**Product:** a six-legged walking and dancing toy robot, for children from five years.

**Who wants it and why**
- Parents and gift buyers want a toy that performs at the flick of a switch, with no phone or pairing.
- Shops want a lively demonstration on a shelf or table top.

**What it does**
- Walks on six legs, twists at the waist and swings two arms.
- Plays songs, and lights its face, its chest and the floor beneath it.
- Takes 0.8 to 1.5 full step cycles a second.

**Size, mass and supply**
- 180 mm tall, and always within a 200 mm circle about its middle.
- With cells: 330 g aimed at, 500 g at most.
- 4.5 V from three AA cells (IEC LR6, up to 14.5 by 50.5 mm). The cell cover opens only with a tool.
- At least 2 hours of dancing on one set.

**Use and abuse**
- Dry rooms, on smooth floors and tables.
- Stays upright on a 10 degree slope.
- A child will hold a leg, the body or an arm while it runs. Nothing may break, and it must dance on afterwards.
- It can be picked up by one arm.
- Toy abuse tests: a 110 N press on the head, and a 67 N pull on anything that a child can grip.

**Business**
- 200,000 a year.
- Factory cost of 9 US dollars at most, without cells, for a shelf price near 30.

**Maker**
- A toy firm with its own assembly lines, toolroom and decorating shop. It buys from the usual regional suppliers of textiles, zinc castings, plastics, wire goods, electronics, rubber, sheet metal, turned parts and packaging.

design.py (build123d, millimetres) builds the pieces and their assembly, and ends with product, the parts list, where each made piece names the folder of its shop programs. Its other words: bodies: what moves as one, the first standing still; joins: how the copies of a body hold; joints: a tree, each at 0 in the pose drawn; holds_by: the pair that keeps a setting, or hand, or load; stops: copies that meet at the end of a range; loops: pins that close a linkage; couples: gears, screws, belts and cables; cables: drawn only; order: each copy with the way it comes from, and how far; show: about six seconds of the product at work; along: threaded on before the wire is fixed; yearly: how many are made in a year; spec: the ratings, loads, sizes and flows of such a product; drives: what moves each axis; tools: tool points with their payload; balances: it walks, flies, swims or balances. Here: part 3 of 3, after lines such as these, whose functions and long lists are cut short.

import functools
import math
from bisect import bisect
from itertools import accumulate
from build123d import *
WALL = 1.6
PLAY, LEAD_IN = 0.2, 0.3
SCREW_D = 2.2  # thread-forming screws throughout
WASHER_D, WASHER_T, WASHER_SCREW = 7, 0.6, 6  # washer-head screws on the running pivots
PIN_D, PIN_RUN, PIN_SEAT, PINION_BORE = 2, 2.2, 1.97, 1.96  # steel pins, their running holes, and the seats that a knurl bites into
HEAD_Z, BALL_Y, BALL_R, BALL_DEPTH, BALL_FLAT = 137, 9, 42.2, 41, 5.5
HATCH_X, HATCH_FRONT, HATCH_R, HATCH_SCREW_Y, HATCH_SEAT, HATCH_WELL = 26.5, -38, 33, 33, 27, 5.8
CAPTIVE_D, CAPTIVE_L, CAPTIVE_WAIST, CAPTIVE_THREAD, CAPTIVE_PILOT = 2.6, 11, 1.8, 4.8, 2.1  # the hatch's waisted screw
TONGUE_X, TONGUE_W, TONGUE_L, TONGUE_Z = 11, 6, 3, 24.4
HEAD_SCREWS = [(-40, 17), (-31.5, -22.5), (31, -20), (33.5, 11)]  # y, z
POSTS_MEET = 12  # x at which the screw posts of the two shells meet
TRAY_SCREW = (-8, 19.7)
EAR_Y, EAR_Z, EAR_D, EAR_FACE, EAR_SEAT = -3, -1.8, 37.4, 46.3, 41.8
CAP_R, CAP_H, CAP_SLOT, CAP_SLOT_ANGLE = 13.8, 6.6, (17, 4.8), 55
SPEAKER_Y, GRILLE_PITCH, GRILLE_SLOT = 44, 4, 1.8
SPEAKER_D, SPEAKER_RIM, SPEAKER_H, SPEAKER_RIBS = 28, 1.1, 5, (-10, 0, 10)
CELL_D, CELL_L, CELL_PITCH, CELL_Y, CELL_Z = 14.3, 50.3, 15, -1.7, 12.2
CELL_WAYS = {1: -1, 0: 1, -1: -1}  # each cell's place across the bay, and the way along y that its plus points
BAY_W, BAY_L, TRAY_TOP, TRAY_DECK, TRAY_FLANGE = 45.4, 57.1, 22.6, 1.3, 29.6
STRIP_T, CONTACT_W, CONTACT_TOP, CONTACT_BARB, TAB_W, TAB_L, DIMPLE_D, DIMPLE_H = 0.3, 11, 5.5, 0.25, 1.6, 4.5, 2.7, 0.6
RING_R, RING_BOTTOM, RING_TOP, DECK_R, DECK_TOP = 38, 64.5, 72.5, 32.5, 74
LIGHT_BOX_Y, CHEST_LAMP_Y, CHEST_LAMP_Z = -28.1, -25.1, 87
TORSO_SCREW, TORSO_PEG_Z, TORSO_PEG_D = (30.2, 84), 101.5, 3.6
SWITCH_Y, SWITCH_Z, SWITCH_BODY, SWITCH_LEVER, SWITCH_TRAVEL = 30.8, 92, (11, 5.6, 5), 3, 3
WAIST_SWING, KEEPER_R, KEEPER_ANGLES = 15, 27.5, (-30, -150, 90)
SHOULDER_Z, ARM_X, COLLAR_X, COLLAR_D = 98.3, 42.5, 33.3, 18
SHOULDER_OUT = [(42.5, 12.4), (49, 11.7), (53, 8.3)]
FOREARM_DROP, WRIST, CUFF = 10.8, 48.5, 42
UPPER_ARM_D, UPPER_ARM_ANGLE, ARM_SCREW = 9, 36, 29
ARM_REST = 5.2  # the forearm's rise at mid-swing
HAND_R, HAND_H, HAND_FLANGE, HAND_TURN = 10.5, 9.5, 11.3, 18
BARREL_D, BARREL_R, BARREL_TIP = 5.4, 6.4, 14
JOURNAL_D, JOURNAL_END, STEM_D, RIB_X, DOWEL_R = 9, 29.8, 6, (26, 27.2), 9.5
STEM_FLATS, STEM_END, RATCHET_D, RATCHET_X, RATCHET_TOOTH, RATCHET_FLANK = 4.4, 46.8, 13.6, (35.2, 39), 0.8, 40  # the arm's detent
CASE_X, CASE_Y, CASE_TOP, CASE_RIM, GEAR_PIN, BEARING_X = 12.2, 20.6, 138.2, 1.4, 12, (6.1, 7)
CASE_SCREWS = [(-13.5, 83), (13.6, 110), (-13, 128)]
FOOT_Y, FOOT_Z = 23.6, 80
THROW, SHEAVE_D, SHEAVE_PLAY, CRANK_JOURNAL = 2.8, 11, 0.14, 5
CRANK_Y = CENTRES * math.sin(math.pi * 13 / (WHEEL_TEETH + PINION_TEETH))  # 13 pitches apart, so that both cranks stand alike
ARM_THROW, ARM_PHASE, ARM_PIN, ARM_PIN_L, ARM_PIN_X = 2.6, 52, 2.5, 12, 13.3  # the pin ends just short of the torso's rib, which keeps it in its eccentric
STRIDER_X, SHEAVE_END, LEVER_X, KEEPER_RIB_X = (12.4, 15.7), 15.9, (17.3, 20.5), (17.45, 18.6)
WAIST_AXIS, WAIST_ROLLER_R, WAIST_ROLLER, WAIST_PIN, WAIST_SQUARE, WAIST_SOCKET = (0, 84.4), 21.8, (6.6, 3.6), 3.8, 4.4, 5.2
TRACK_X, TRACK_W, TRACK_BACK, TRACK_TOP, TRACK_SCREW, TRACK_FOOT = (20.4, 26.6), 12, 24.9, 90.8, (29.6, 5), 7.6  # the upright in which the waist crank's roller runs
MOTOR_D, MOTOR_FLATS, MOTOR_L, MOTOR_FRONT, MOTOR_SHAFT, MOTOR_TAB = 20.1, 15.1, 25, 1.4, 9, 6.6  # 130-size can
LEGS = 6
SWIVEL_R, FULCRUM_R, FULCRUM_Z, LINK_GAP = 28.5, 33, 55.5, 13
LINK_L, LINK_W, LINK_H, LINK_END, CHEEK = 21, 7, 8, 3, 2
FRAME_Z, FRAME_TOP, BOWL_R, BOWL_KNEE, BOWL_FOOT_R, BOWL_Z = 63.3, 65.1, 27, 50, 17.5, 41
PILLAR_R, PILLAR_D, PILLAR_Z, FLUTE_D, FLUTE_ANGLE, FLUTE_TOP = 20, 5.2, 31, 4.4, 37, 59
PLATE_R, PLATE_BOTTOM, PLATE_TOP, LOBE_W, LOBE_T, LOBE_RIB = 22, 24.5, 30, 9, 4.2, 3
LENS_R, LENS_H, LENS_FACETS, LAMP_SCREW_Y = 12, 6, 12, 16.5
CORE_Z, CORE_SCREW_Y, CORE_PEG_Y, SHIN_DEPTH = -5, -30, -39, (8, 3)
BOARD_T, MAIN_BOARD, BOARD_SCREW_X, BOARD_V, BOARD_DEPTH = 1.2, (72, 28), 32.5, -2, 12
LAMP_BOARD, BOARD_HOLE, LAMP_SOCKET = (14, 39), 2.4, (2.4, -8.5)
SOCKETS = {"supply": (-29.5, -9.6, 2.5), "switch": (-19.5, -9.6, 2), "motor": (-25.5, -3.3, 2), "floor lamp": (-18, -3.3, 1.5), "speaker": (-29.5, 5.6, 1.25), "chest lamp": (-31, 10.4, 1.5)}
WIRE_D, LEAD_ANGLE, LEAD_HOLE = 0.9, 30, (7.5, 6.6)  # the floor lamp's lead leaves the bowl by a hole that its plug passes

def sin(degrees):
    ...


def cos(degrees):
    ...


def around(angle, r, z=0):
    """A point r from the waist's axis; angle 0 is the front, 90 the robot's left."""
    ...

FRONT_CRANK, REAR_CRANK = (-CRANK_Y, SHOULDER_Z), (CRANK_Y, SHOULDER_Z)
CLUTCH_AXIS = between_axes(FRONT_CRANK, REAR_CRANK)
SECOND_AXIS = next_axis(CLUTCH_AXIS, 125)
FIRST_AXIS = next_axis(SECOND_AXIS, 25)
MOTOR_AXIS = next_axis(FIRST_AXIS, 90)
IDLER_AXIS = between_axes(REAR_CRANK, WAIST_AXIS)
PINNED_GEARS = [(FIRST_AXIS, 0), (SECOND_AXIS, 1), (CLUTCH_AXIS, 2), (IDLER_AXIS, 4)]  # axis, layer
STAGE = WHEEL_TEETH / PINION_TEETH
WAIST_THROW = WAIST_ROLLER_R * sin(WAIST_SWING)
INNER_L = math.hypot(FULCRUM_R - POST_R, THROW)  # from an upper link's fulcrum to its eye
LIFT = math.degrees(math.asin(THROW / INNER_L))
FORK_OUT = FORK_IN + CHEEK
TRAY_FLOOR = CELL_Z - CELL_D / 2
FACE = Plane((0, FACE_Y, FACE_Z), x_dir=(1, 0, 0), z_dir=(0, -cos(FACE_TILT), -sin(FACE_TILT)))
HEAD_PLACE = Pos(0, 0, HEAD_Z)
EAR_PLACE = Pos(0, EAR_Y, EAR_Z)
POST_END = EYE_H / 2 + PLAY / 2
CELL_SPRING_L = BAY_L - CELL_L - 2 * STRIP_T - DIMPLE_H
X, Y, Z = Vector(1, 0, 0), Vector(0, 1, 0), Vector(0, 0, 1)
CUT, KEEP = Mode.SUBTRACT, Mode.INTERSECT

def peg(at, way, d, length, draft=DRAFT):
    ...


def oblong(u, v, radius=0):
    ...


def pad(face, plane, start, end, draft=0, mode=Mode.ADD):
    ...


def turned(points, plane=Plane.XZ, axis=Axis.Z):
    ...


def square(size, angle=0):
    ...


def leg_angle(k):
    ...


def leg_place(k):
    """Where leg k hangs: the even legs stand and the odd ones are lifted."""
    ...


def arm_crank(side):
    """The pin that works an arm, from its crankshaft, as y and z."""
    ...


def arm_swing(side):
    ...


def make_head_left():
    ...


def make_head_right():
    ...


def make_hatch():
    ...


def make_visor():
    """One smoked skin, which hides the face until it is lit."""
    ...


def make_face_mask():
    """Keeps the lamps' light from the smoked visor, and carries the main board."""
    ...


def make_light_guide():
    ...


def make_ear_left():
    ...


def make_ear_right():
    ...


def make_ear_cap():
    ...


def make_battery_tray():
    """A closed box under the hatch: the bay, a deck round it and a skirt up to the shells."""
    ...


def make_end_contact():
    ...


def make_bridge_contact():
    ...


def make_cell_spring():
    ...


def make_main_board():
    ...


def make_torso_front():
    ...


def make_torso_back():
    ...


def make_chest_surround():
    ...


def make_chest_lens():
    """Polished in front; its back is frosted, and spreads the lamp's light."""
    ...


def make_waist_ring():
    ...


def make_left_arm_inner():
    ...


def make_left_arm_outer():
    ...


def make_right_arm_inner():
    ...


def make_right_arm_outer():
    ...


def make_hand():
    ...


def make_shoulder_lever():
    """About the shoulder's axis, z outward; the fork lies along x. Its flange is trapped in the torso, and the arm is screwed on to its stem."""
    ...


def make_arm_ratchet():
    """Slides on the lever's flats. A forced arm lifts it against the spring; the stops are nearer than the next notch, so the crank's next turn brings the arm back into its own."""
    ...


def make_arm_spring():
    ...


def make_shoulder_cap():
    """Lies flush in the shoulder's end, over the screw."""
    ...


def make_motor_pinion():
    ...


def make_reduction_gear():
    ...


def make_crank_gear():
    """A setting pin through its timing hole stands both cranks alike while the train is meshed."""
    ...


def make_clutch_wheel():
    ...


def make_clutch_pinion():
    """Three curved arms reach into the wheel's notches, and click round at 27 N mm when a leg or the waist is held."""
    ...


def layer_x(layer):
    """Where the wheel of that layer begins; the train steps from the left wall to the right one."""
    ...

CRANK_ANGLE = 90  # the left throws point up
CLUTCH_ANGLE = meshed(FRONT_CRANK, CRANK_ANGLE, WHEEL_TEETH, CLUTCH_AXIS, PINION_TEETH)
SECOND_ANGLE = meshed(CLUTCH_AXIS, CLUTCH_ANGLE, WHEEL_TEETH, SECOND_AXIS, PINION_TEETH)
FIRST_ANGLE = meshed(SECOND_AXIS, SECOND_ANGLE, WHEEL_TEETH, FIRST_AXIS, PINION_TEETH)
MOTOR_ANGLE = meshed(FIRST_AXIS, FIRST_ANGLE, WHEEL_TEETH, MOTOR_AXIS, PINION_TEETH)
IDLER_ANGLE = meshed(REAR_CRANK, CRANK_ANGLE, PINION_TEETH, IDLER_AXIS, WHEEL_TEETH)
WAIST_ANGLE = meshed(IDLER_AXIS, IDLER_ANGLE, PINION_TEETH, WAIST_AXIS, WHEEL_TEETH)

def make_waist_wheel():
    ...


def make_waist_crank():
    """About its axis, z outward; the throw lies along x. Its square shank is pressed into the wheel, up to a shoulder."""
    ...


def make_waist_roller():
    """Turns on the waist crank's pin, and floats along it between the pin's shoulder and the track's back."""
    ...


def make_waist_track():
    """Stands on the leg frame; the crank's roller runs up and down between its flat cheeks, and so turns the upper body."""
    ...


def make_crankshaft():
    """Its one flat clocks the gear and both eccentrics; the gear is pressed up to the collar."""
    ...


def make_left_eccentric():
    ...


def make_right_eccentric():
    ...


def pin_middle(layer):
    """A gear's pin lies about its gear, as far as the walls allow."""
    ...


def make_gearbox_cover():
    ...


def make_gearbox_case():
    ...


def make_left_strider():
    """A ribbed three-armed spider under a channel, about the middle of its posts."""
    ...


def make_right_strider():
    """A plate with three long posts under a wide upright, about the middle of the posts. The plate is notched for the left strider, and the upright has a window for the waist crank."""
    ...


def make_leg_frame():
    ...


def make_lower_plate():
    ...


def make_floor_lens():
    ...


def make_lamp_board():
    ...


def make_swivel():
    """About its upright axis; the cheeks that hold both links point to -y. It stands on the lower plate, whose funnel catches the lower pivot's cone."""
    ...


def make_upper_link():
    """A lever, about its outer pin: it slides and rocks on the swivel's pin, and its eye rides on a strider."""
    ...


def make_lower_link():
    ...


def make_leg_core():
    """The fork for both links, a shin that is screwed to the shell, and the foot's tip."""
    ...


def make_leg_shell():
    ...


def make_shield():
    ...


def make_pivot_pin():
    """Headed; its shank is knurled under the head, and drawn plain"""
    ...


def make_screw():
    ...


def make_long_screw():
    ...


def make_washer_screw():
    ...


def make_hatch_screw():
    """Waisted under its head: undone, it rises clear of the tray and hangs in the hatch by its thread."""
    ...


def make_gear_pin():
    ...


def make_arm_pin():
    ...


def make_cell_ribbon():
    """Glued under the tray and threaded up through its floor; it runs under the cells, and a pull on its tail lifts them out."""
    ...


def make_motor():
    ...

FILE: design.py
def make_motor_shaft():
    with BuildPart() as shaft:
        peg((0, 0, -2.5), Z, PIN_D, MOTOR_SHAFT + 2.5, 0)
        chamfer(shaft.edges().group_by(Axis.Z)[-1], 0.2)
    return shaft.part


def make_motor_capacitor():
    """A ceramic disc whose two legs are soldered to the motor's terminals."""
    with BuildPart() as capacitor:
        peg((0, 4, -MOTOR_L - 1.9), -Z, 4.5, 1.6, 0)
        for side in (-1, 1):
            start, end = Vector(side * 1.2, 3.5, -MOTOR_L - 2.6), Vector(side * (MOTOR_TAB - 0.25), 0, -MOTOR_L - 2.6)
            peg(start, end - start, 0.4, (end - start).length - 0.05, 0)
    return capacitor.part


def make_speaker():
    r = SPEAKER_D / 2
    with BuildPart() as speaker:
        add(turned([(0, -1), (4.8, -1.9), (r - 2, -0.5), (r - 2, 0), (r, 0), (r, -SPEAKER_RIM), (r - 2.3, -SPEAKER_RIM), (11.2, -3.1), (6.75, -3.1), (6.75, -SPEAKER_H), (0, -SPEAKER_H)]))
        pad(oblong((-2.6, 2.6), (-10.7, -7.2)), Plane.XY, -3.1, -3.7)  # terminal board
    return speaker.part


def make_switch_body():
    long, wide, deep = SWITCH_BODY
    with BuildPart() as body:
        pad(oblong((-long / 2, long / 2), (-wide / 2, wide / 2)), Plane.XY, 0, -deep)
        run = (SWITCH_LEVER + SWITCH_TRAVEL) / 2
        pad(oblong((-run, run), (-SWITCH_LEVER / 2 - 0.1, SWITCH_LEVER / 2 + 0.1)), Plane.XY, 0, -2, mode=CUT)
        for x in (-SWITCH_TRAVEL, 0, SWITCH_TRAVEL):
            pad(oblong((x - 0.7, x + 0.7), (-0.2, 0.2)), Plane.XY, -deep, -deep - 2.4)
    return body.part


def make_switch_lever():
    with BuildPart() as lever:
        pad(square(SWITCH_LEVER), Plane.XY, -1.95, 5)
    return lever.part


def make_chest_lamp():
    with BuildPart() as lamp:
        peg((0, 0, 1), Z, 3, 4.16, 0)
        fillet(lamp.edges().group_by(Axis.Z)[-1], 1.4)
        peg((0, 0, 0), Z, 3.8, 1, 0)
        for x in (-1.27, 1.27):
            pad(oblong((x - 0.25, x + 0.25), (-0.25, 0.25)), Plane.XY, 0, -4)
    return lamp.part


def make_cell():
    r = CELL_D / 2
    with BuildPart() as cell:
        add(turned([(0, 0), (r - 0.4, 0), (r, 0.5), (r, CELL_L - 1.7), (r - 0.4, CELL_L - 1.2), (2.55, CELL_L - 1.2), (2.55, CELL_L), (0, CELL_L)]))
    return cell.part


# Where the pieces lie

def facing(at, way, across=None):
    """The place of a piece whose z points along way."""
    return Location(Plane(at, x_dir=across, z_dir=way))


def on_axle(axis, x, angle):
    """The place of a gear that begins at x and has a tooth at that angle."""
    return facing((x, *axis), -X, (0, cos(angle), sin(angle)))


def arm_place(side):
    return Pos(0, 0, SHOULDER_Z) * Rot(-ARM_REST - arm_swing(side), 0, 0)


def lever_place(side):
    return facing((0, 0, SHOULDER_Z), side * X, (0, -cos(arm_swing(side)), sin(arm_swing(side))))


def strider_place(side):
    return Pos(0, 0, FULCRUM_Z + side * THROW) * Rot(0, 0, 90 - side * 90)


def link_way(k):
    """Along leg k's links, outward."""
    rise = LIFT if k % 2 else -LIFT
    return around(leg_angle(k), cos(rise), sin(rise))


def leg_axis(k):
    return around(leg_angle(k) + 90, 1)


def fulcrum(k, drop=0):
    return around(leg_angle(k), FULCRUM_R, FULCRUM_Z - drop)


def hip(k, drop=0):
    return fulcrum(k, drop) + link_way(k) * LINK_L


def link_eye(k):
    return fulcrum(k) - link_way(k) * INNER_L


def pin_place(k, at):
    return facing(at + leg_axis(k) * (FORK_OUT + 0.05), leg_axis(k))


def contact_place(end, x):
    """On the bay's front wall (end -1) or its back wall (1)."""
    return HEAD_PLACE * facing((-end * x, CELL_Y + end * BAY_L / 2, CELL_Z), -end * Y, end * X)


def cell_place(k):
    """Its pip lies on a dimple."""
    way = CELL_WAYS[k]
    return HEAD_PLACE * facing((k * CELL_PITCH, CELL_Y + way * (BAY_L / 2 - STRIP_T - DIMPLE_H - CELL_L), CELL_Z), way * Y)


SIDES, ALL_LEGS, PIVOT_DROPS = (1, -1), range(LEGS), (0, LINK_GAP)
FACE_PLACE = HEAD_PLACE * FACE.location
BOARD_PLACE = FACE_PLACE * Pos(0, BOARD_V, -BOARD_DEPTH - BOARD_T)
MOTOR_PLACE = facing((MOTOR_FRONT, *MOTOR_AXIS), X, Y)
SWITCH_PLACE = facing((0, SWITCH_Y, SWITCH_Z), Y, X)
ROLLER_AT = Vector(-WAIST_ROLLER_R, *WAIST_AXIS) + Z * WAIST_THROW
LAMP_BOARD_TOP = PLATE_TOP + 1 + BOARD_T

if __name__ == "__main__":
    screw, long_screw, washer_screw = make_screw(), make_long_screw(), make_washer_screw()
    ear_cap, end_contact, bridge_contact, cell = make_ear_cap(), make_end_contact(), make_bridge_contact(), make_cell()
    hand, shoulder_lever, left_eccentric, right_eccentric = make_hand(), make_shoulder_lever(), make_left_eccentric(), make_right_eccentric()
    reduction_gear, crank_gear, crankshaft, gear_pin = make_reduction_gear(), make_crank_gear(), make_crankshaft(), make_gear_pin()
    swivel, upper_link, lower_link, pivot_pin = make_swivel(), make_upper_link(), make_lower_link(), make_pivot_pin()
    leg_core, leg_shell, shield = make_leg_core(), make_leg_shell(), make_shield()
    arm_pin, arm_ratchet, arm_spring, shoulder_cap, cell_spring = make_arm_pin(), make_arm_ratchet(), make_arm_spring(), make_shoulder_cap(), make_cell_spring()
    clutch_wheel, clutch_pinion = make_clutch_wheel(), make_clutch_pinion()
    cranks = (FRONT_CRANK, REAR_CRANK)
    clutches = (on_axle(CLUTCH_AXIS, layer_x(2), CLUTCH_ANGLE), on_axle(IDLER_AXIS, layer_x(4), IDLER_ANGLE))
    assembly = Compound(children=[
        Location() * make_leg_frame(),  # Leg frame-1
        Location() * make_waist_track(),  # Waist track-1
        *[facing((-TRACK_SCREW[0], side * TRACK_SCREW[1], FRAME_Z), -Z) * screw for side in SIDES],  # Track screw
        Location() * make_lower_plate(),  # Lower plate-1
        Location() * make_floor_lens(),  # Floor lens-1
        facing((0, 0, LAMP_BOARD_TOP), -Z, X) * make_lamp_board(),  # Lamp board-1
        *[Pos(0, side * LAMP_SCREW_Y, LAMP_BOARD_TOP) * screw for side in SIDES],  # Lamp screw
        *[facing(around(leg_angle(k + 0.5), PILLAR_R, PILLAR_Z - WALL), -Z) * long_screw for k in ALL_LEGS],  # Plate screw
        *[Pos(around(angle, KEEPER_R, DECK_TOP + PLAY)) * washer_screw for angle in KEEPER_ANGLES],  # Keeper screw
        *[Rot(0, 0, leg_angle(k)) * Pos(0, -SWIVEL_R, 0) * swivel for k in ALL_LEGS],  # Swivel
        *[facing(hip(k), leg_axis(k), link_way(k)) * upper_link for k in ALL_LEGS],  # Upper link
        *[facing(hip(k, LINK_GAP), leg_axis(k), link_way(k)) * lower_link for k in ALL_LEGS],  # Lower link
        *[pin_place(k, fulcrum(k, drop)) * pivot_pin for k in ALL_LEGS for drop in PIVOT_DROPS],  # Swivel pin
        *[pin_place(k, hip(k, drop)) * pivot_pin for k in ALL_LEGS for drop in PIVOT_DROPS],  # Hip pin
        *[leg_place(k) * leg_core for k in ALL_LEGS],  # Leg core
        *[leg_place(k) * leg_shell for k in ALL_LEGS],  # Leg shell
        *[leg_place(k) * shield for k in ALL_LEGS],  # Shield
        *[leg_place(k) * facing((0, CORE_SCREW_Y, CORE_Z - 1), -Z) * long_screw for k in ALL_LEGS],  # Leg screw
        strider_place(1) * make_left_strider(),  # Left strider-1
        strider_place(-1) * make_right_strider(),  # Right strider-1
        *[facing(link_eye(k) - Z * POST_END, -Z) * washer_screw for k in ALL_LEGS],  # Eye screw
        Location() * make_waist_ring(),  # Waist ring-1
        Location() * make_gearbox_case(),  # Gearbox case-1
        Location() * make_gearbox_cover(),  # Gearbox cover-1
        *[facing((WALL, *spot), X) * long_screw for spot in CASE_SCREWS],  # Gearbox screw
        *[Pos(0, side * FOOT_Y, FOOT_Z + 2) * long_screw for side in SIDES],  # Foot screw
        *[facing((pin_middle(layer) - GEAR_PIN / 2, *axis), X) * gear_pin for axis, layer in PINNED_GEARS],  # Gear pin
        MOTOR_PLACE * make_motor(),  # Motor-1
        MOTOR_PLACE * make_motor_shaft(),  # Motor shaft-1
        MOTOR_PLACE * make_motor_capacitor(),  # Motor capacitor-1
        on_axle(MOTOR_AXIS, MOTOR_FRONT + MOTOR_SHAFT, MOTOR_ANGLE) * make_motor_pinion(),  # Motor pinion-1
        on_axle(FIRST_AXIS, layer_x(0), FIRST_ANGLE) * reduction_gear,  # Reduction gear-1
        on_axle(SECOND_AXIS, layer_x(1), SECOND_ANGLE) * reduction_gear,  # Reduction gear-2
        *[place * clutch_wheel for place in clutches],  # Clutch wheel
        *[place * clutch_pinion for place in clutches],  # Clutch pinion
        *[on_axle(axis, layer_x(3), CRANK_ANGLE) * crank_gear for axis in cranks],  # Crank gear
        *[on_axle(axis, 0, CRANK_ANGLE) * crankshaft for axis in cranks],  # Crankshaft
        on_axle(WAIST_AXIS, layer_x(5), WAIST_ANGLE) * make_waist_wheel(),  # Waist wheel-1
        on_axle(WAIST_AXIS, 0, 90) * make_waist_crank(),  # Waist crank-1
        facing(ROLLER_AT, -X) * make_waist_roller(),  # Waist roller-1
        *[facing((0, *axis), X, Z) * left_eccentric for axis in cranks],  # Left eccentric
        *[facing((0, *axis), -X, -Z) * right_eccentric for axis in cranks],  # Right eccentric
        *[facing(Vector(side * ARM_PIN_X, *FRONT_CRANK) + Vector(0, *arm_crank(side)), side * X) * arm_pin for side in SIDES],  # Arm pin
        Location() * make_torso_front(),  # Torso front-1
        Location() * make_torso_back(),  # Torso back-1
        *[facing((side * TORSO_SCREW[0], WALL, TORSO_SCREW[1]), Y) * screw for side in SIDES],  # Torso screw
        Location() * make_chest_surround(),  # Chest surround-1

        Location() * make_chest_lens(),  # Chest lens-1
        facing((0, CHEST_LAMP_Y, CHEST_LAMP_Z), -Y, X) * make_chest_lamp(),  # Chest lamp-1
        SWITCH_PLACE * make_switch_body(),  # Switch-1
        SWITCH_PLACE * Pos(SWITCH_TRAVEL / 2, 0, 0) * make_switch_lever(),  # Switch lever-1
        arm_place(1) * make_left_arm_inner(),  # Left arm inner-1
        arm_place(1) * make_left_arm_outer(),  # Left arm outer-1
        arm_place(-1) * make_right_arm_inner(),  # Right arm inner-1
        arm_place(-1) * make_right_arm_outer(),  # Right arm outer-1
        *[arm_place(side) * facing((side * ARM_X, -WRIST, -FOREARM_DROP), -Y, (-side * cos(HAND_TURN), 0, -sin(HAND_TURN))) * hand for side in SIDES],  # Hand
        *[arm_place(side) * facing((side * (ARM_X - WALL), -ARM_SCREW, -FOREARM_DROP), -side * X) * long_screw for side in SIDES],  # Arm screw
        *[lever_place(side) * shoulder_lever for side in SIDES],  # Shoulder lever
        *[lever_place(side) * arm_ratchet for side in SIDES],  # Arm ratchet
        *[lever_place(side) * Pos(0, 0, RATCHET_X[1]) * arm_spring for side in SIDES],  # Arm spring
        *[lever_place(side) * Pos(0, 0, STEM_END) * washer_screw for side in SIDES],  # Shoulder screw
        *[lever_place(side) * Pos(0, 0, SHOULDER_OUT[-1][0]) * shoulder_cap for side in SIDES],  # Shoulder cap
        HEAD_PLACE * make_head_left(),  # Head left-1
        HEAD_PLACE * make_head_right(),  # Head right-1
        *[HEAD_PLACE * facing((POSTS_MEET - WALL, *spot), -X) * long_screw for spot in HEAD_SCREWS],  # Head screw
        HEAD_PLACE * EAR_PLACE * make_ear_left(),  # Ear left-1
        HEAD_PLACE * EAR_PLACE * make_ear_right(),  # Ear right-1
        *[HEAD_PLACE * EAR_PLACE * facing(side * EAR_FACE * X, side * X, (0, cos(CAP_SLOT_ANGLE), sin(CAP_SLOT_ANGLE))) * ear_cap for side in SIDES],  # Ear cap
        *[HEAD_PLACE * EAR_PLACE * facing(side * (EAR_SEAT - 2) * X, -side * X) * long_screw for side in SIDES],  # Ear screw
        FACE_PLACE * make_visor(),  # Visor-1
        FACE_PLACE * make_face_mask(),  # Face mask-1
        FACE_PLACE * make_light_guide(),  # Light guide-1
        BOARD_PLACE * make_main_board(),  # Main board-1
        *[BOARD_PLACE * facing((side * BOARD_SCREW_X, 0, 0), -Z) * screw for side in SIDES],  # Board screw
        HEAD_PLACE * facing((0, SPEAKER_Y, 0), Y, -X) * make_speaker(),  # Speaker-1
        HEAD_PLACE * make_battery_tray(),  # Battery tray-1
        HEAD_PLACE * Pos(0, CELL_Y, 0) * make_cell_ribbon(),  # Cell ribbon-1
        HEAD_PLACE * facing((-TRAY_FLANGE - 2.5 - WALL, *TRAY_SCREW), -X) * screw,  # Tray screw-1
        *[contact_place(end, CELL_PITCH) * end_contact for end in (-1, 1)],  # End contact
        *[contact_place(end, -CELL_PITCH / 2) * bridge_contact for end in (-1, 1)],  # Bridge contact
        *[cell_place(k) * Pos(0, 0, -CELL_SPRING_L) * cell_spring for k in CELL_WAYS],  # Cell spring
        *[cell_place(k) * cell for k in CELL_WAYS],  # Cell
        HEAD_PLACE * make_hatch(),  # Hatch-1
        HEAD_PLACE * Pos(0, HATCH_SCREW_Y, HATCH_SEAT + WALL) * make_hatch_screw(),  # Hatch screw-1
    ])


# The product

def xyz(point):
    return [round(value, 4) for value in Vector(point)]


def copies(name, count, first=1):
    return [f"{name}-{k}" for k in range(first, first + count)]


def ones(*names):
    return [f"{name}-1" for name in names]


def made(material, finish, *names, folder=None, **more):
    return {name: {"folder": folder or name.lower().replace(" ", "_"), "material": material, "finish": finish, **more} for name in names}


def bought(what, *names, **more):
    return {name: {"bought": what, **more} for name in names}


def hinge(name, on, moves, at, axis, **more):
    return {"name": name, "type": "hinge", "on": on, "moves": moves, "at": xyz(at), "axis": xyz(axis), **more}


def mesh(follows, drive, ratio, *between):
    return {"follows": follows, "drive": drive, "ratio": ratio, "between": list(between)}


def put(names, way=None, travel=0, **more):
    step = {"put": [names] if isinstance(names, str) else names, **more}
    return {**step, "from": xyz(way), "travel": travel} if way is not None else step


def group(name, *steps):
    return {"group": name, "steps": list(steps)}


def turned_by(place, way):
    return (place * Pos(way)).position - place.position


def leg_group(k):
    n, axis, out = k + 1, leg_axis(k), turned_by(leg_place(k), Z)
    return [group(f"shell {n}", put(f"Leg shell-{n}"), put(f"Shield-{n}", out, 10)),
            group(f"leg {n}", put(f"Swivel-{n}"), put(f"Upper link-{n}", link_way(k), 30), put(f"Lower link-{n}", link_way(k), 20), put(copies("Swivel pin", 2, 2 * k + 1), axis, 15),
                  put(f"Leg core-{n}", link_way(k), 20), put(copies("Hip pin", 2, 2 * k + 1), axis, 15), put(f"@shell {n}", out, 30), put(f"Leg screw-{n}", -out, 11))]


def arm_group(side, name, n):
    return group(f"{name.lower()} arm", put(f"{name} arm inner-1"), put(f"Hand-{n}", side * X, 20), put(f"{name} arm outer-1", side * X, 20), put(f"Arm screw-{n}", -side * X, 20))


def ear_group(side, name, n):
    return group(f"{name} shell", put(f"Head {name}-1"), put(f"Ear {name}-1", side * X, 15), put(f"Ear cap-{n}", side * X, 10), put(f"Ear screw-{n}", -side * X, 12))


def lead(finish, *points):
    """A wire through these points; those below the waist's bearing lie on the frame."""
    points = [Vector(point) for point in points]
    ways = [((point - points[max(k - 1, 0)]).normalized() if k else Vector()) + ((points[k + 1] - point).normalized() if k + 1 < len(points) else Vector()) for k, point in enumerate(points)]
    return {"d": WIRE_D, "finish": f"{finish} plastic", "through": [["frame" if point.Z < RING_TOP - WALL else "upper body", xyz(point), xyz(way.normalized())] for point, way in zip(points, ways)]}


def from_socket(name, pin):
    """A wire's first points: the socket's pin and the back of its plug."""
    x, v, pitch = SOCKETS[name]
    return [(BOARD_PLACE * Pos(x + (pin - 0.5) * pitch, v, -depth)).position for depth in (0, 5)]


def wiring():
    tab_x, tab_z, pin_y = CELL_PITCH - CONTACT_W / 2 + 2 + TAB_W / 2, HEAD_Z + TRAY_FLOOR - TAB_L, SWITCH_Y - SWITCH_BODY[2] - 2
    plus, minus = (Vector(-end * tab_x, CELL_Y + end * (BAY_L - STRIP_T) / 2, tab_z) for end in (-1, 1))
    wires = [lead("red", *from_socket("supply", 0), (-28, -19, 123), (-19, -19, 121.5), (-12, -24, 123), (4, -25, 127), plus - Z * 4, plus),
             lead("black", *from_socket("supply", 1), (-30, -17, 122), (-31, 0, 119), (-28, 18, 122), (-18, 24, 128), minus - Z * 4, minus),
             lead("red", *from_socket("switch", 0), (-19, -19, 125), (-17.5, -10, 114), (-16.5, 12, 113), (-14, 21.6, 113), (-8.8, 22, 111), (-8, 21.8, 103), (-8.4, 22.6, 92), (-4, 23.4, 87.5), (0, pin_y, 89.5), (0, pin_y, SWITCH_Z - 0.2)),
             lead("red", *from_socket("switch", 1), (-17, -20, 126), (-15.5, -10, 115.5), (-15, 12, 115), (-13.4, 22, 115), (0, 22.6, 115), (7.4, 22, 111), (7.6, 21.8, 103), (8.4, 23, 96), (6.5, pin_y, SWITCH_Z), (SWITCH_TRAVEL + 0.6, pin_y, SWITCH_Z))]
    for pin, colour in enumerate(("red", "black")):
        side, apart = 2 * pin - 1, 1.3 * pin
        tab = Vector(MOTOR_FRONT - MOTOR_L - 3, MOTOR_AXIS[0] - side * MOTOR_TAB, MOTOR_AXIS[1])
        socket, clip = Vector(LAMP_SOCKET[0] + side * SOCKETS["floor lamp"][2] / 2, LAMP_SOCKET[1], LAMP_BOARD_TOP), LEAD_ANGLE + side * 1.05
        slack = [(-2 + apart, -5, 38), (-7 + apart, 0, 36), (-2, 5 - apart, 35.5), (4 - apart / 2, 1 - apart / 2, 37)]  # lets the plate be plugged before it goes on
        wires += [lead(colour, *from_socket("motor", pin), (-31 + 2 * pin, -17, 132), tab + (-7 + 2 * pin, -4, 0), tab - X * 2, tab),
                  lead("white", *from_socket("speaker", pin), (-28 + apart, -24.5, 137), (-23 + apart, -14, 124), (-22 + apart, -7, 116), (-21 + apart, 14, 116), (-13 + apart, 25 - apart, 124 + apart),
                       (1.5 * side, 35, 127.5), (1.5 * side, SPEAKER_Y - 3.7, HEAD_Z - 9)),
                  lead(colour, *from_socket("chest lamp", pin), (-31 + apart, -26, 144), (-27 + apart, -27.5, 138.5 - apart), (-15 + apart, -26.5, 136 - apart), (-7 + apart, -23.5, 129), (-5.3 + apart, -21.8, 112), (-5.3 + apart, -21.8, 100), (1.27 * side - 0.5, -22, 92), (1.27 * side, CHEST_LAMP_Y + 3.3, CHEST_LAMP_Z + 0.25)),
                  lead(colour, *from_socket("floor lamp", pin), (-12 + apart, -25.5, 130 + apart), (1 + apart, -24.5, 124), (5.2 + apart, -21.8, 112), (5.4 + apart, -21.8, 101), (9 + apart, -23.5, 91), around(23 + 3 * pin, 26.3, 79),
                       around(26.5 + 3 * pin, 24.3, 66), *[around(clip, BOWL_R - 2.6, BOWL_KNEE + z) for z in (8, 3)], *[around(LEAD_ANGLE + side * 27 / r, r, BOWL_Z + z) for r, z in ((17, 3.2), (11, 2.6), (7, 0))],
                       *slack[::-1], socket + Z * 5, socket)]
    return wires


NAMED_SIDES = [(1, "Left", 1), (-1, "Right", 2)]
ARM_PIECES = ("Hand", "Arm screw", "Shoulder lever", "Arm ratchet", "Arm spring", "Shoulder screw", "Shoulder cap")
CONTACT_SPRINGS = [("Bridge contact-2", "Cell spring-1"), ("Bridge contact-1", "Cell spring-2"), ("End contact-2", "Cell spring-3")]
WHITE, BLACK, GREY = "white plastic", "black plastic", "#6c6c70 plastic"
REDUCTION = STAGE ** 4
MOTOR = "small brushed DC motor 130, 6 V, 12500 rpm, knurled shaft"  # the knurl stands 0.2 over the pinion's bore; drawn plain
MOTOR_STALL, MOTOR_RPM = 0.0027, 9400  # N m and free speed at 4.5 V
CLUTCH_SLIP, MESH_EFFICIENCY = 0.027, 0.9
ARM_SWING, LEG_SWING = math.degrees(math.asin(ARM_THROW / CRANK_Y)) + 0.1, 30.5
LIFT_RANGES, HIP_RANGES, LEVER_RANGES = ([-20, 1], [-1, 20]), ([-8, 29], [-27, 10]), ([-27.5, 10], [-8.5, 29])  # of a standing leg and of a lifted one

product = {
    "name": "Six-legged dancing toy robot",
    "yearly": 200000,
    "balances": True,  # it walks, and so lifts its feet; it stands without power
    "spec": {"grams": 330, "volts": 4.5, "size": [None, None, 180]},
    "pieces": {
        **made("ABS", WHITE, "Head left", "Head right", "Hatch", "Ear cap", "Battery tray", "Torso front", "Torso back", "Waist ring", "Leg shell",
               "Left arm inner", "Left arm outer", "Right arm inner", "Right arm outer", "Shoulder cap"),
        **made("ABS", BLACK, "Face mask", "Chest surround", "Leg frame", "Leg core", "Shield"),
        **made("ABS", GREY, "Ear left", "Ear right"),
        **made("PC", "#303034 clear", "Visor"),
        **made("PC", "#8fd42a plastic", "Light guide"),
        **made("PC", "#1c1e22 clear", "Chest lens"),
        **made("PC", "#40b0e0 clear", "Hand"),
        **made("PC", "clear", "Floor lens"),
        **made("acetal (POM)", BLACK, "Swivel", "Left strider", "Right strider", "Waist track"),
        **made("PA6", BLACK, "Upper link", "Lower link"),
        **made("acetal (POM)", WHITE, "Gearbox case", "Gearbox cover", "Reduction gear", "Clutch pinion", "Shoulder lever", "Arm ratchet", "Waist roller"),
        **made("PA6", "#e8e2d0 plastic", "Motor pinion", "Clutch wheel", "Crank gear", "Waist wheel", "Left eccentric", "Right eccentric"),
        **made("PA6-GF30", BLACK, "Waist crank", "Lower plate"),
        **made("cold-heading steel C10C", "steel", "Crankshaft"),
        **made("cold-heading steel C10C", "blackened steel", "Swivel pin", "Hip pin", folder="pivot_pin"),
        **made("stainless steel 304", "nickel", "End contact", "Bridge contact"),
        **made("spring steel", "nickel", "Cell spring"),
        **made("spring steel", "steel", "Arm spring"),
        **made("FR4", "green", "Main board"),
        **made("FR4", "black", "Lamp board"),
        **bought("TAPPING 2.2x6.5", "Lamp screw", "Torso screw", "Board screw", "Tray screw", "Track screw"),
        **bought("TAPPING 2.2x9.5", "Plate screw", "Leg screw", "Gearbox screw", "Foot screw", "Arm screw", "Head screw", "Ear screw"),
        **bought("captive screw for plastics 2.6 x 11, waisted to 1.8", "Hatch screw", material="steel", finish="blackened steel", grams=0.5,
                 threads=[{"male": True, "d": CAPTIVE_D, "pitch": -1, "from": [0, 0, CAPTIVE_THREAD - CAPTIVE_L], "to": [0, 0, -CAPTIVE_L]}]),
        **bought("washer-head screw for plastics 2.2 x 6", "Keeper screw", "Eye screw", "Shoulder screw", material="steel", finish="blackened steel", grams=0.35,
                 threads=[{"male": True, "d": SCREW_D, "pitch": -1, "from": [0, 0, 0], "to": [0, 0, -WASHER_SCREW]}]),
        **bought("ISO2338 2x12", "Gear pin"),
        **bought("ISO2338 2.5x12", "Arm pin"),
        **bought("polyester ribbon 10 mm", "Cell ribbon", material="fabric", finish="red plastic", grams=0.1, flexible=True),
        **bought(MOTOR, "Motor", material="steel", finish="zinc steel", grams=16.6),
        **bought(MOTOR, "Motor shaft", material="steel", finish="steel", grams=0.3),
        **bought("ceramic disc capacitor 100 nF 50 V", "Motor capacitor", material="ceramic", finish="#c8782a plastic", grams=0.1),
        **bought("mylar-cone loudspeaker 28 mm, 8 ohm, 0.5 W", "Speaker", material="steel", finish="zinc steel", grams=5.5),
        **bought("slide switch SPDT 11 x 5.6, 3 mm travel, 1.5 A 12 V", "Switch", material="steel", finish="zinc steel", grams=0.7),
        **bought("slide switch SPDT 11 x 5.6, 3 mm travel, 1.5 A 12 V", "Switch lever", material="acetal (POM)", finish=BLACK, grams=0.1),
        **bought("LED 3", "Chest lamp"),
        **bought("CELL AA", "Cell"),
    },
    "bodies": {
        "frame": ones("Leg frame", "Waist track", "Lower plate", "Floor lens", "Lamp board") + copies("Track screw", 2) + copies("Lamp screw", 2) + copies("Plate screw", LEGS) + copies("Keeper screw", 3),
        "upper body": [*ones("Waist ring", "Gearbox case", "Gearbox cover", "Motor", "Motor capacitor", "Torso front", "Torso back", "Chest surround", "Chest lens", "Chest lamp", "Switch",
                             "Head left", "Head right", "Ear left", "Ear right", "Visor", "Face mask", "Light guide", "Main board", "Speaker", "Battery tray", "Cell ribbon", "Tray screw", "Hatch", "Hatch screw"),
                       *copies("Gearbox screw", 3), *copies("Gear pin", 4), *copies("Head screw", 4), *copies("Cell", 3), *copies("Cell spring", 3),
                       *[copy for name in ("Foot screw", "Torso screw", "Ear cap", "Ear screw", "Board screw", "End contact", "Bridge contact") for copy in copies(name, 2)]],
        "rotor": ones("Motor shaft", "Motor pinion"),
        "first gear": ["Reduction gear-1"],
        "second gear": ["Reduction gear-2"],
        **{body: [f"Clutch wheel-{n}", f"Clutch pinion-{n}"] for body, n in (("clutch", 1), ("waist clutch", 2))},  # each slips when overloaded; one body here
        "front crank": ones("Crankshaft", "Crank gear", "Left eccentric", "Right eccentric") + copies("Arm pin", 2),
        "rear crank": [f"{name}-2" for name in ("Crankshaft", "Crank gear", "Left eccentric", "Right eccentric")],
        "waist wheel": ones("Waist wheel", "Waist crank"),
        "waist roller": ["Waist roller-1"],
        **{f"{name.lower()} strider": [f"{name} strider-1", *[f"Eye screw-{k}" for k in range(n, LEGS + 1, 2)]] for _, name, n in NAMED_SIDES},
        **{f"{name.lower()} arm": [f"{name} arm inner-1", f"{name} arm outer-1", *[f"{piece}-{n}" for piece in ARM_PIECES]] for _, name, n in NAMED_SIDES},  # a forced arm slips on its ratchet; one body here
        **{f"swivel {k + 1}": [f"Swivel-{k + 1}", *copies("Swivel pin", 2, 2 * k + 1)] for k in ALL_LEGS},
        **{f"lower link {k + 1}": [f"Lower link-{k + 1}"] for k in ALL_LEGS},
        **{f"upper link {k + 1}": [f"Upper link-{k + 1}"] for k in ALL_LEGS},
        **{f"leg {k + 1}": [*[f"{name}-{k + 1}" for name in ("Leg core", "Leg shell", "Shield", "Leg screw")], *copies("Hip pin", 2, 2 * k + 1)] for k in ALL_LEGS},
        "switch lever": ["Switch lever-1"],
    },
    "joins": [
        ["Motor pinion-1", "Motor shaft-1", "press"], ["Motor-1", "Gearbox case-1", "press"], ["Motor capacitor-1", "Motor-1", "solder"],
        *[[f"{name}-{n}", f"Crankshaft-{n}", "press"] for name in ("Crank gear", "Left eccentric", "Right eccentric") for n in (1, 2)],  # the flat carries the torque
        *[join for _, name, n in NAMED_SIDES for join in ([f"Arm pin-{n}", f"{name} eccentric-1", "press"], [f"Shoulder cap-{n}", f"{name} arm outer-1", "glue"])],
        ["Waist crank-1", "Waist wheel-1", "press"], ["Cell ribbon-1", "Battery tray-1", "glue"], *[[spring, plate, "solder"] for plate, spring in CONTACT_SPRINGS],
        ["Chest surround-1", "Torso front-1", "glue"], ["Chest lens-1", "Chest surround-1", "glue"], ["Chest lamp-1", "Torso front-1", "glue"],
        *[[contact, "Battery tray-1", "press"] for contact in copies("End contact", 2) + copies("Bridge contact", 2)],
        *[[f"Shield-{k + 1}", f"Leg shell-{k + 1}", "glue"] for k in ALL_LEGS],
        *[[pin, f"{holder}-{k + 1}", "press"] for name, holder in (("Swivel pin", "Swivel"), ("Hip pin", "Leg core")) for k in ALL_LEGS for pin in copies(name, 2, 2 * k + 1)],
    ],
    "joints": [  # the cranks set the ranges of waist, shoulders and legs
        hinge("waist", "frame", "upper body", (0, 0, RING_TOP - WALL), Z, range=[-WAIST_SWING, WAIST_SWING]),
        hinge("crank", "upper body", "front crank", (0, *FRONT_CRANK), X),
        *[hinge(body, "upper body", body, (x, *axis), X) for body, x, axis in (
            ("rotor", MOTOR_FRONT, MOTOR_AXIS), ("first gear", layer_x(0), FIRST_AXIS), ("second gear", layer_x(1), SECOND_AXIS), ("clutch", layer_x(2), CLUTCH_AXIS),
            ("rear crank", 0, REAR_CRANK), ("waist clutch", layer_x(4), IDLER_AXIS), ("waist wheel", layer_x(5), WAIST_AXIS))],
        {"name": "waist roller", "type": "turn-slide", "on": "waist wheel", "moves": "waist roller", "at": xyz(ROLLER_AT), "axis": [1, 0, 0], "range": [0, 0.8]},
        *[hinge(f"{name.lower()} strider", "front crank", f"{name.lower()} strider", (side * sum(STRIDER_X) / 2, -CRANK_Y, SHOULDER_Z + side * THROW), X) for side, name, _ in NAMED_SIDES],
        *[hinge(f"{name.lower()} shoulder", "upper body", f"{name.lower()} arm", (side * JOURNAL_END, 0, SHOULDER_Z), X,
                range=[round(arm_swing(side) + end * ARM_SWING, 1) for end in (-1, 1)]) for side, name, _ in NAMED_SIDES],
        *[joint for k, n in zip(ALL_LEGS, range(1, LEGS + 1)) for joint in (
            hinge(f"swing {n}", "frame", f"swivel {n}", around(leg_angle(k), SWIVEL_R, FRAME_Z), Z, range=[-LEG_SWING, LEG_SWING]),
            hinge(f"lift {n}", f"swivel {n}", f"lower link {n}", fulcrum(k, LINK_GAP), leg_axis(k), range=LIFT_RANGES[k % 2]),
            hinge(f"hip {n}", f"lower link {n}", f"leg {n}", hip(k, LINK_GAP), leg_axis(k), range=HIP_RANGES[k % 2]),
            hinge(f"lever {n}", f"leg {n}", f"upper link {n}", hip(k), leg_axis(k), range=LEVER_RANGES[k % 2]))],
        {"name": "switch", "type": "slide", "on": "upper body", "moves": "switch lever", "at": [0, SWITCH_Y, SWITCH_Z], "axis": [1, 0, 0], "range": [-SWITCH_TRAVEL, 0],
         "holds_by": ["Switch lever-1", "Switch-1"]},
    ],
    "stops": [{"joint": "switch", "at": end, "between": ["Switch lever-1", "Switch-1"]} for end in (-SWITCH_TRAVEL, 0)],
    "couples": [
        mesh("clutch", "crank", -STAGE, "Clutch pinion-1", "Crank gear-1"),
        mesh("second gear", "clutch", -STAGE, "Reduction gear-2", "Clutch wheel-1"),
        mesh("first gear", "second gear", -STAGE, "Reduction gear-1", "Reduction gear-2"),
        mesh("rotor", "first gear", -STAGE, "Motor pinion-1", "Reduction gear-1"),
        mesh("rear crank", "clutch", -1 / STAGE, "Crank gear-2", "Clutch pinion-1"),
        mesh("waist clutch", "rear crank", -1 / STAGE, "Clutch wheel-2", "Crank gear-2"),
        mesh("waist wheel", "waist clutch", -1 / STAGE, "Waist wheel-1", "Clutch pinion-2"),
    ],
    "loops": [
        {"type": "slot", "between": ["frame", "waist roller"], "at": xyz(ROLLER_AT), "axis": [1, 0, 0], "along": [0, 0, 1]},  # the floating roller keeps one depth in its track
        *[{"between": [f"{name.lower()} strider", "rear crank"], "at": xyz((side * sum(STRIDER_X) / 2, CRANK_Y, SHOULDER_Z + side * THROW)), "axis": [1, 0, 0]} for side, name, _ in NAMED_SIDES],
        *[{"type": "slot", "between": [f"{name.lower()} arm", "front crank"], "at": xyz(Vector(side * sum(LEVER_X) / 2, *FRONT_CRANK) + Vector(0, *arm_crank(side))), "axis": [1, 0, 0],
           "along": xyz((0, -cos(arm_swing(side)), sin(arm_swing(side))))} for side, name, _ in NAMED_SIDES],
        *[{"type": "slot", "between": [f"upper link {k + 1}", f"swivel {k + 1}"], "at": xyz(fulcrum(k)), "axis": xyz(leg_axis(k)), "along": xyz(link_way(k))} for k in ALL_LEGS],
        *[{"type": "ball", "between": [f"upper link {k + 1}", "right strider" if k % 2 else "left strider"], "at": xyz(link_eye(k)), "axis": [0, 0, 1]} for k in ALL_LEGS],  # a flared eye that rocks and turns on a post
    ],
    "drives": [{"joint": "crank", "by": ["Motor-1", "Motor shaft-1"], "rated": round(MOTOR_STALL / 4 * REDUCTION * MESH_EFFICIENCY ** 4, 3),
                "peak": round(CLUTCH_SLIP * STAGE * MESH_EFFICIENCY, 3), "speed": round(0.75 * MOTOR_RPM * 6 / REDUCTION)}],
    "tools": [{"on": f"Hand-{n}", "at": xyz((arm_place(side) * Pos(side * ARM_X, -WRIST - BARREL_TIP, -FOREARM_DROP)).position), "payload_kg": 0} for side, _, n in NAMED_SIDES],
    # One rail: three AA cells, 4.5 V, 0.4 A running and 1.1 A with the motor stalled. It enters the main board at the supply socket (XH, 2 poles), and goes through the
    # slide switch (PH, 3 poles), which is the stop, a 1.1 A resettable fuse and the MOSFETs that guard against reversed cells. The sound chip plays the speaker (8 ohm, 0.5 W;
    # 1.25 mm socket) through a push-pull bridge, and switches the motor (0.75 A stalled; PH, 2 poles) by a 5 A transistor with a freewheel diode. The face lamps sit on that
    # board; the chest lamp (13 mA; ZH, 3 poles) and the floor lamps (8 to 13 mA for each of three; ZH, 2 poles, at both ends) each have a pair of AWG 28 wires.
    "cables": wiring(),  # each pair ends in a keyed plug, and the six go in only one way; the plugs are not drawn
    "order": [
        group("motor", put(["Motor-1", "Motor shaft-1"]), put("Motor pinion-1", X, 8)),
        *[group(f"clutch {n}", put(f"Clutch wheel-{n}"), put(f"Clutch pinion-{n}", -X, 5)) for n in (1, 2)],
        *[group(f"crank {n}", put(f"Crankshaft-{n}"), put(f"Crank gear-{n}", -X, 15)) for n in (1, 2)],
        *[group(f"{name.lower()} front eccentric", put(f"{name} eccentric-1"), put(f"Arm pin-{n}", side * X, 6)) for side, name, n in NAMED_SIDES],
        group("gearbox", put("Gearbox case-1"), put(copies("Gear pin", 4), X, 25), put("Waist wheel-1", X, 30), put("@clutch 2", X, 25), put(["@crank 1"], X, 30), put(["@crank 2"], X, 30),
              put("@clutch 1", X, 20), put("@motor", X, 45), put("Motor capacitor-1", -X, 5), put("Reduction gear-2", X, 15), put("Reduction gear-1", X, 12), put("Gearbox cover-1", X, 20),
              put(copies("Gearbox screw", 3), X, 22)),
        *[step for k in ALL_LEGS for step in leg_group(k)],
        group("leg frame", put("Leg frame-1"), put("Waist track-1", Z, 10), put(copies("Track screw", 2), -Z, 10)),
        group("floor lamp", put("Lower plate-1"), put("Floor lens-1", Z, 15), put("Lamp board-1", Z, 10), put(copies("Lamp screw", 2), Z, 10)),
        *[arm_group(*side) for side in NAMED_SIDES],
        group("chest", put("Torso front-1"), put("Chest surround-1", -Y, 12), put("Chest lens-1", -Y, 8), put("Chest lamp-1", Y, 10)),
        group("back", put("Torso back-1"), put(["Switch-1", "Switch lever-1"], -Y, 15)),
        *[ear_group(side, name.lower(), n) for side, name, n in NAMED_SIDES],
        group("face", put("Face mask-1"), put("Light guide-1", -FACE.z_dir, 12), put("Main board-1", -FACE.z_dir, 10), put(copies("Board screw", 2), -FACE.z_dir, 10), put("Visor-1", FACE.z_dir, 6)),
        *[group(f"contact {n}", put(plate), put(spring, Y * CELL_WAYS[k], 5)) for n, (k, (plate, spring)) in enumerate(zip(CELL_WAYS, CONTACT_SPRINGS), 1)],
        group("tray", put("Battery tray-1"), put("End contact-1", Z, 35), *[put(f"@contact {n}", Z, 35) for n in (1, 2, 3)], put("Cell ribbon-1", in_place="threaded")),
        put("Waist ring-1"), put("@gearbox", Z, 15), put(copies("Foot screw", 2), Z, 12),
        put(["Right strider-1", "Left strider-1"], -Z, 50),  # one gripper lifts the nested pair, and holds it while the other presses on the first eccentrics
        *[put(f"@{name.lower()} front eccentric", side * X, 15) for side, name, _ in NAMED_SIDES], put("Left eccentric-2", X, 15), put("Right eccentric-2", -X, 15), put("Waist crank-1", -X, 15), put("Waist roller-1", -X, 6),
        put("@leg frame", -Z, 50), put(copies("Keeper screw", 3), Z, 8),
        *[put(f"@leg {k + 1}", -Z, 50) for k in ALL_LEGS], put(copies("Eye screw", LEGS), -Z, 8),
        put("@floor lamp", -Z, 15), put(copies("Plate screw", LEGS), -Z, 15),
        put("@chest", -Y, 40), *[put(f"Shoulder lever-{n}", -turned_by(lever_place(side), X), 30) for side, _, n in NAMED_SIDES],  # the robot lies on its chest, whose half bearings take the levers
        put("@back", Y, 40), put(copies("Torso screw", 2), Y, 25),
        put("@left shell", X, 50), put("@tray", -X, 40), put("@face", -X, 50), put("Speaker-1", -X, 20), put("@right shell", -X, 50),  # the leads are plugged in before the right shell goes on
        put([*copies("Head screw", 4), "Tray screw-1"], -X, 55),
        *[put(name, side * X, 25) for side, arm, n in NAMED_SIDES for name in (f"@{arm.lower()} arm", f"Arm ratchet-{n}", f"Arm spring-{n}", f"Shoulder screw-{n}", f"Shoulder cap-{n}")],
        put(copies("Cell", 3), Z, 35),
        put("Hatch-1", path=[[0, 4, 0.8], [0, 0, 40]], turn={"at": [0, HATCH_FRONT, HEAD_Z + TONGUE_Z + 3], "axis": [1, 0, 0], "angle": 12}), put("Hatch screw-1", Z, 20),
    ],
    "show": [{"light": True, "seconds": 0.4}, {"move": {"crank": 7 * 360}, "light": True, "seconds": 6.3, "steady": True}],
}
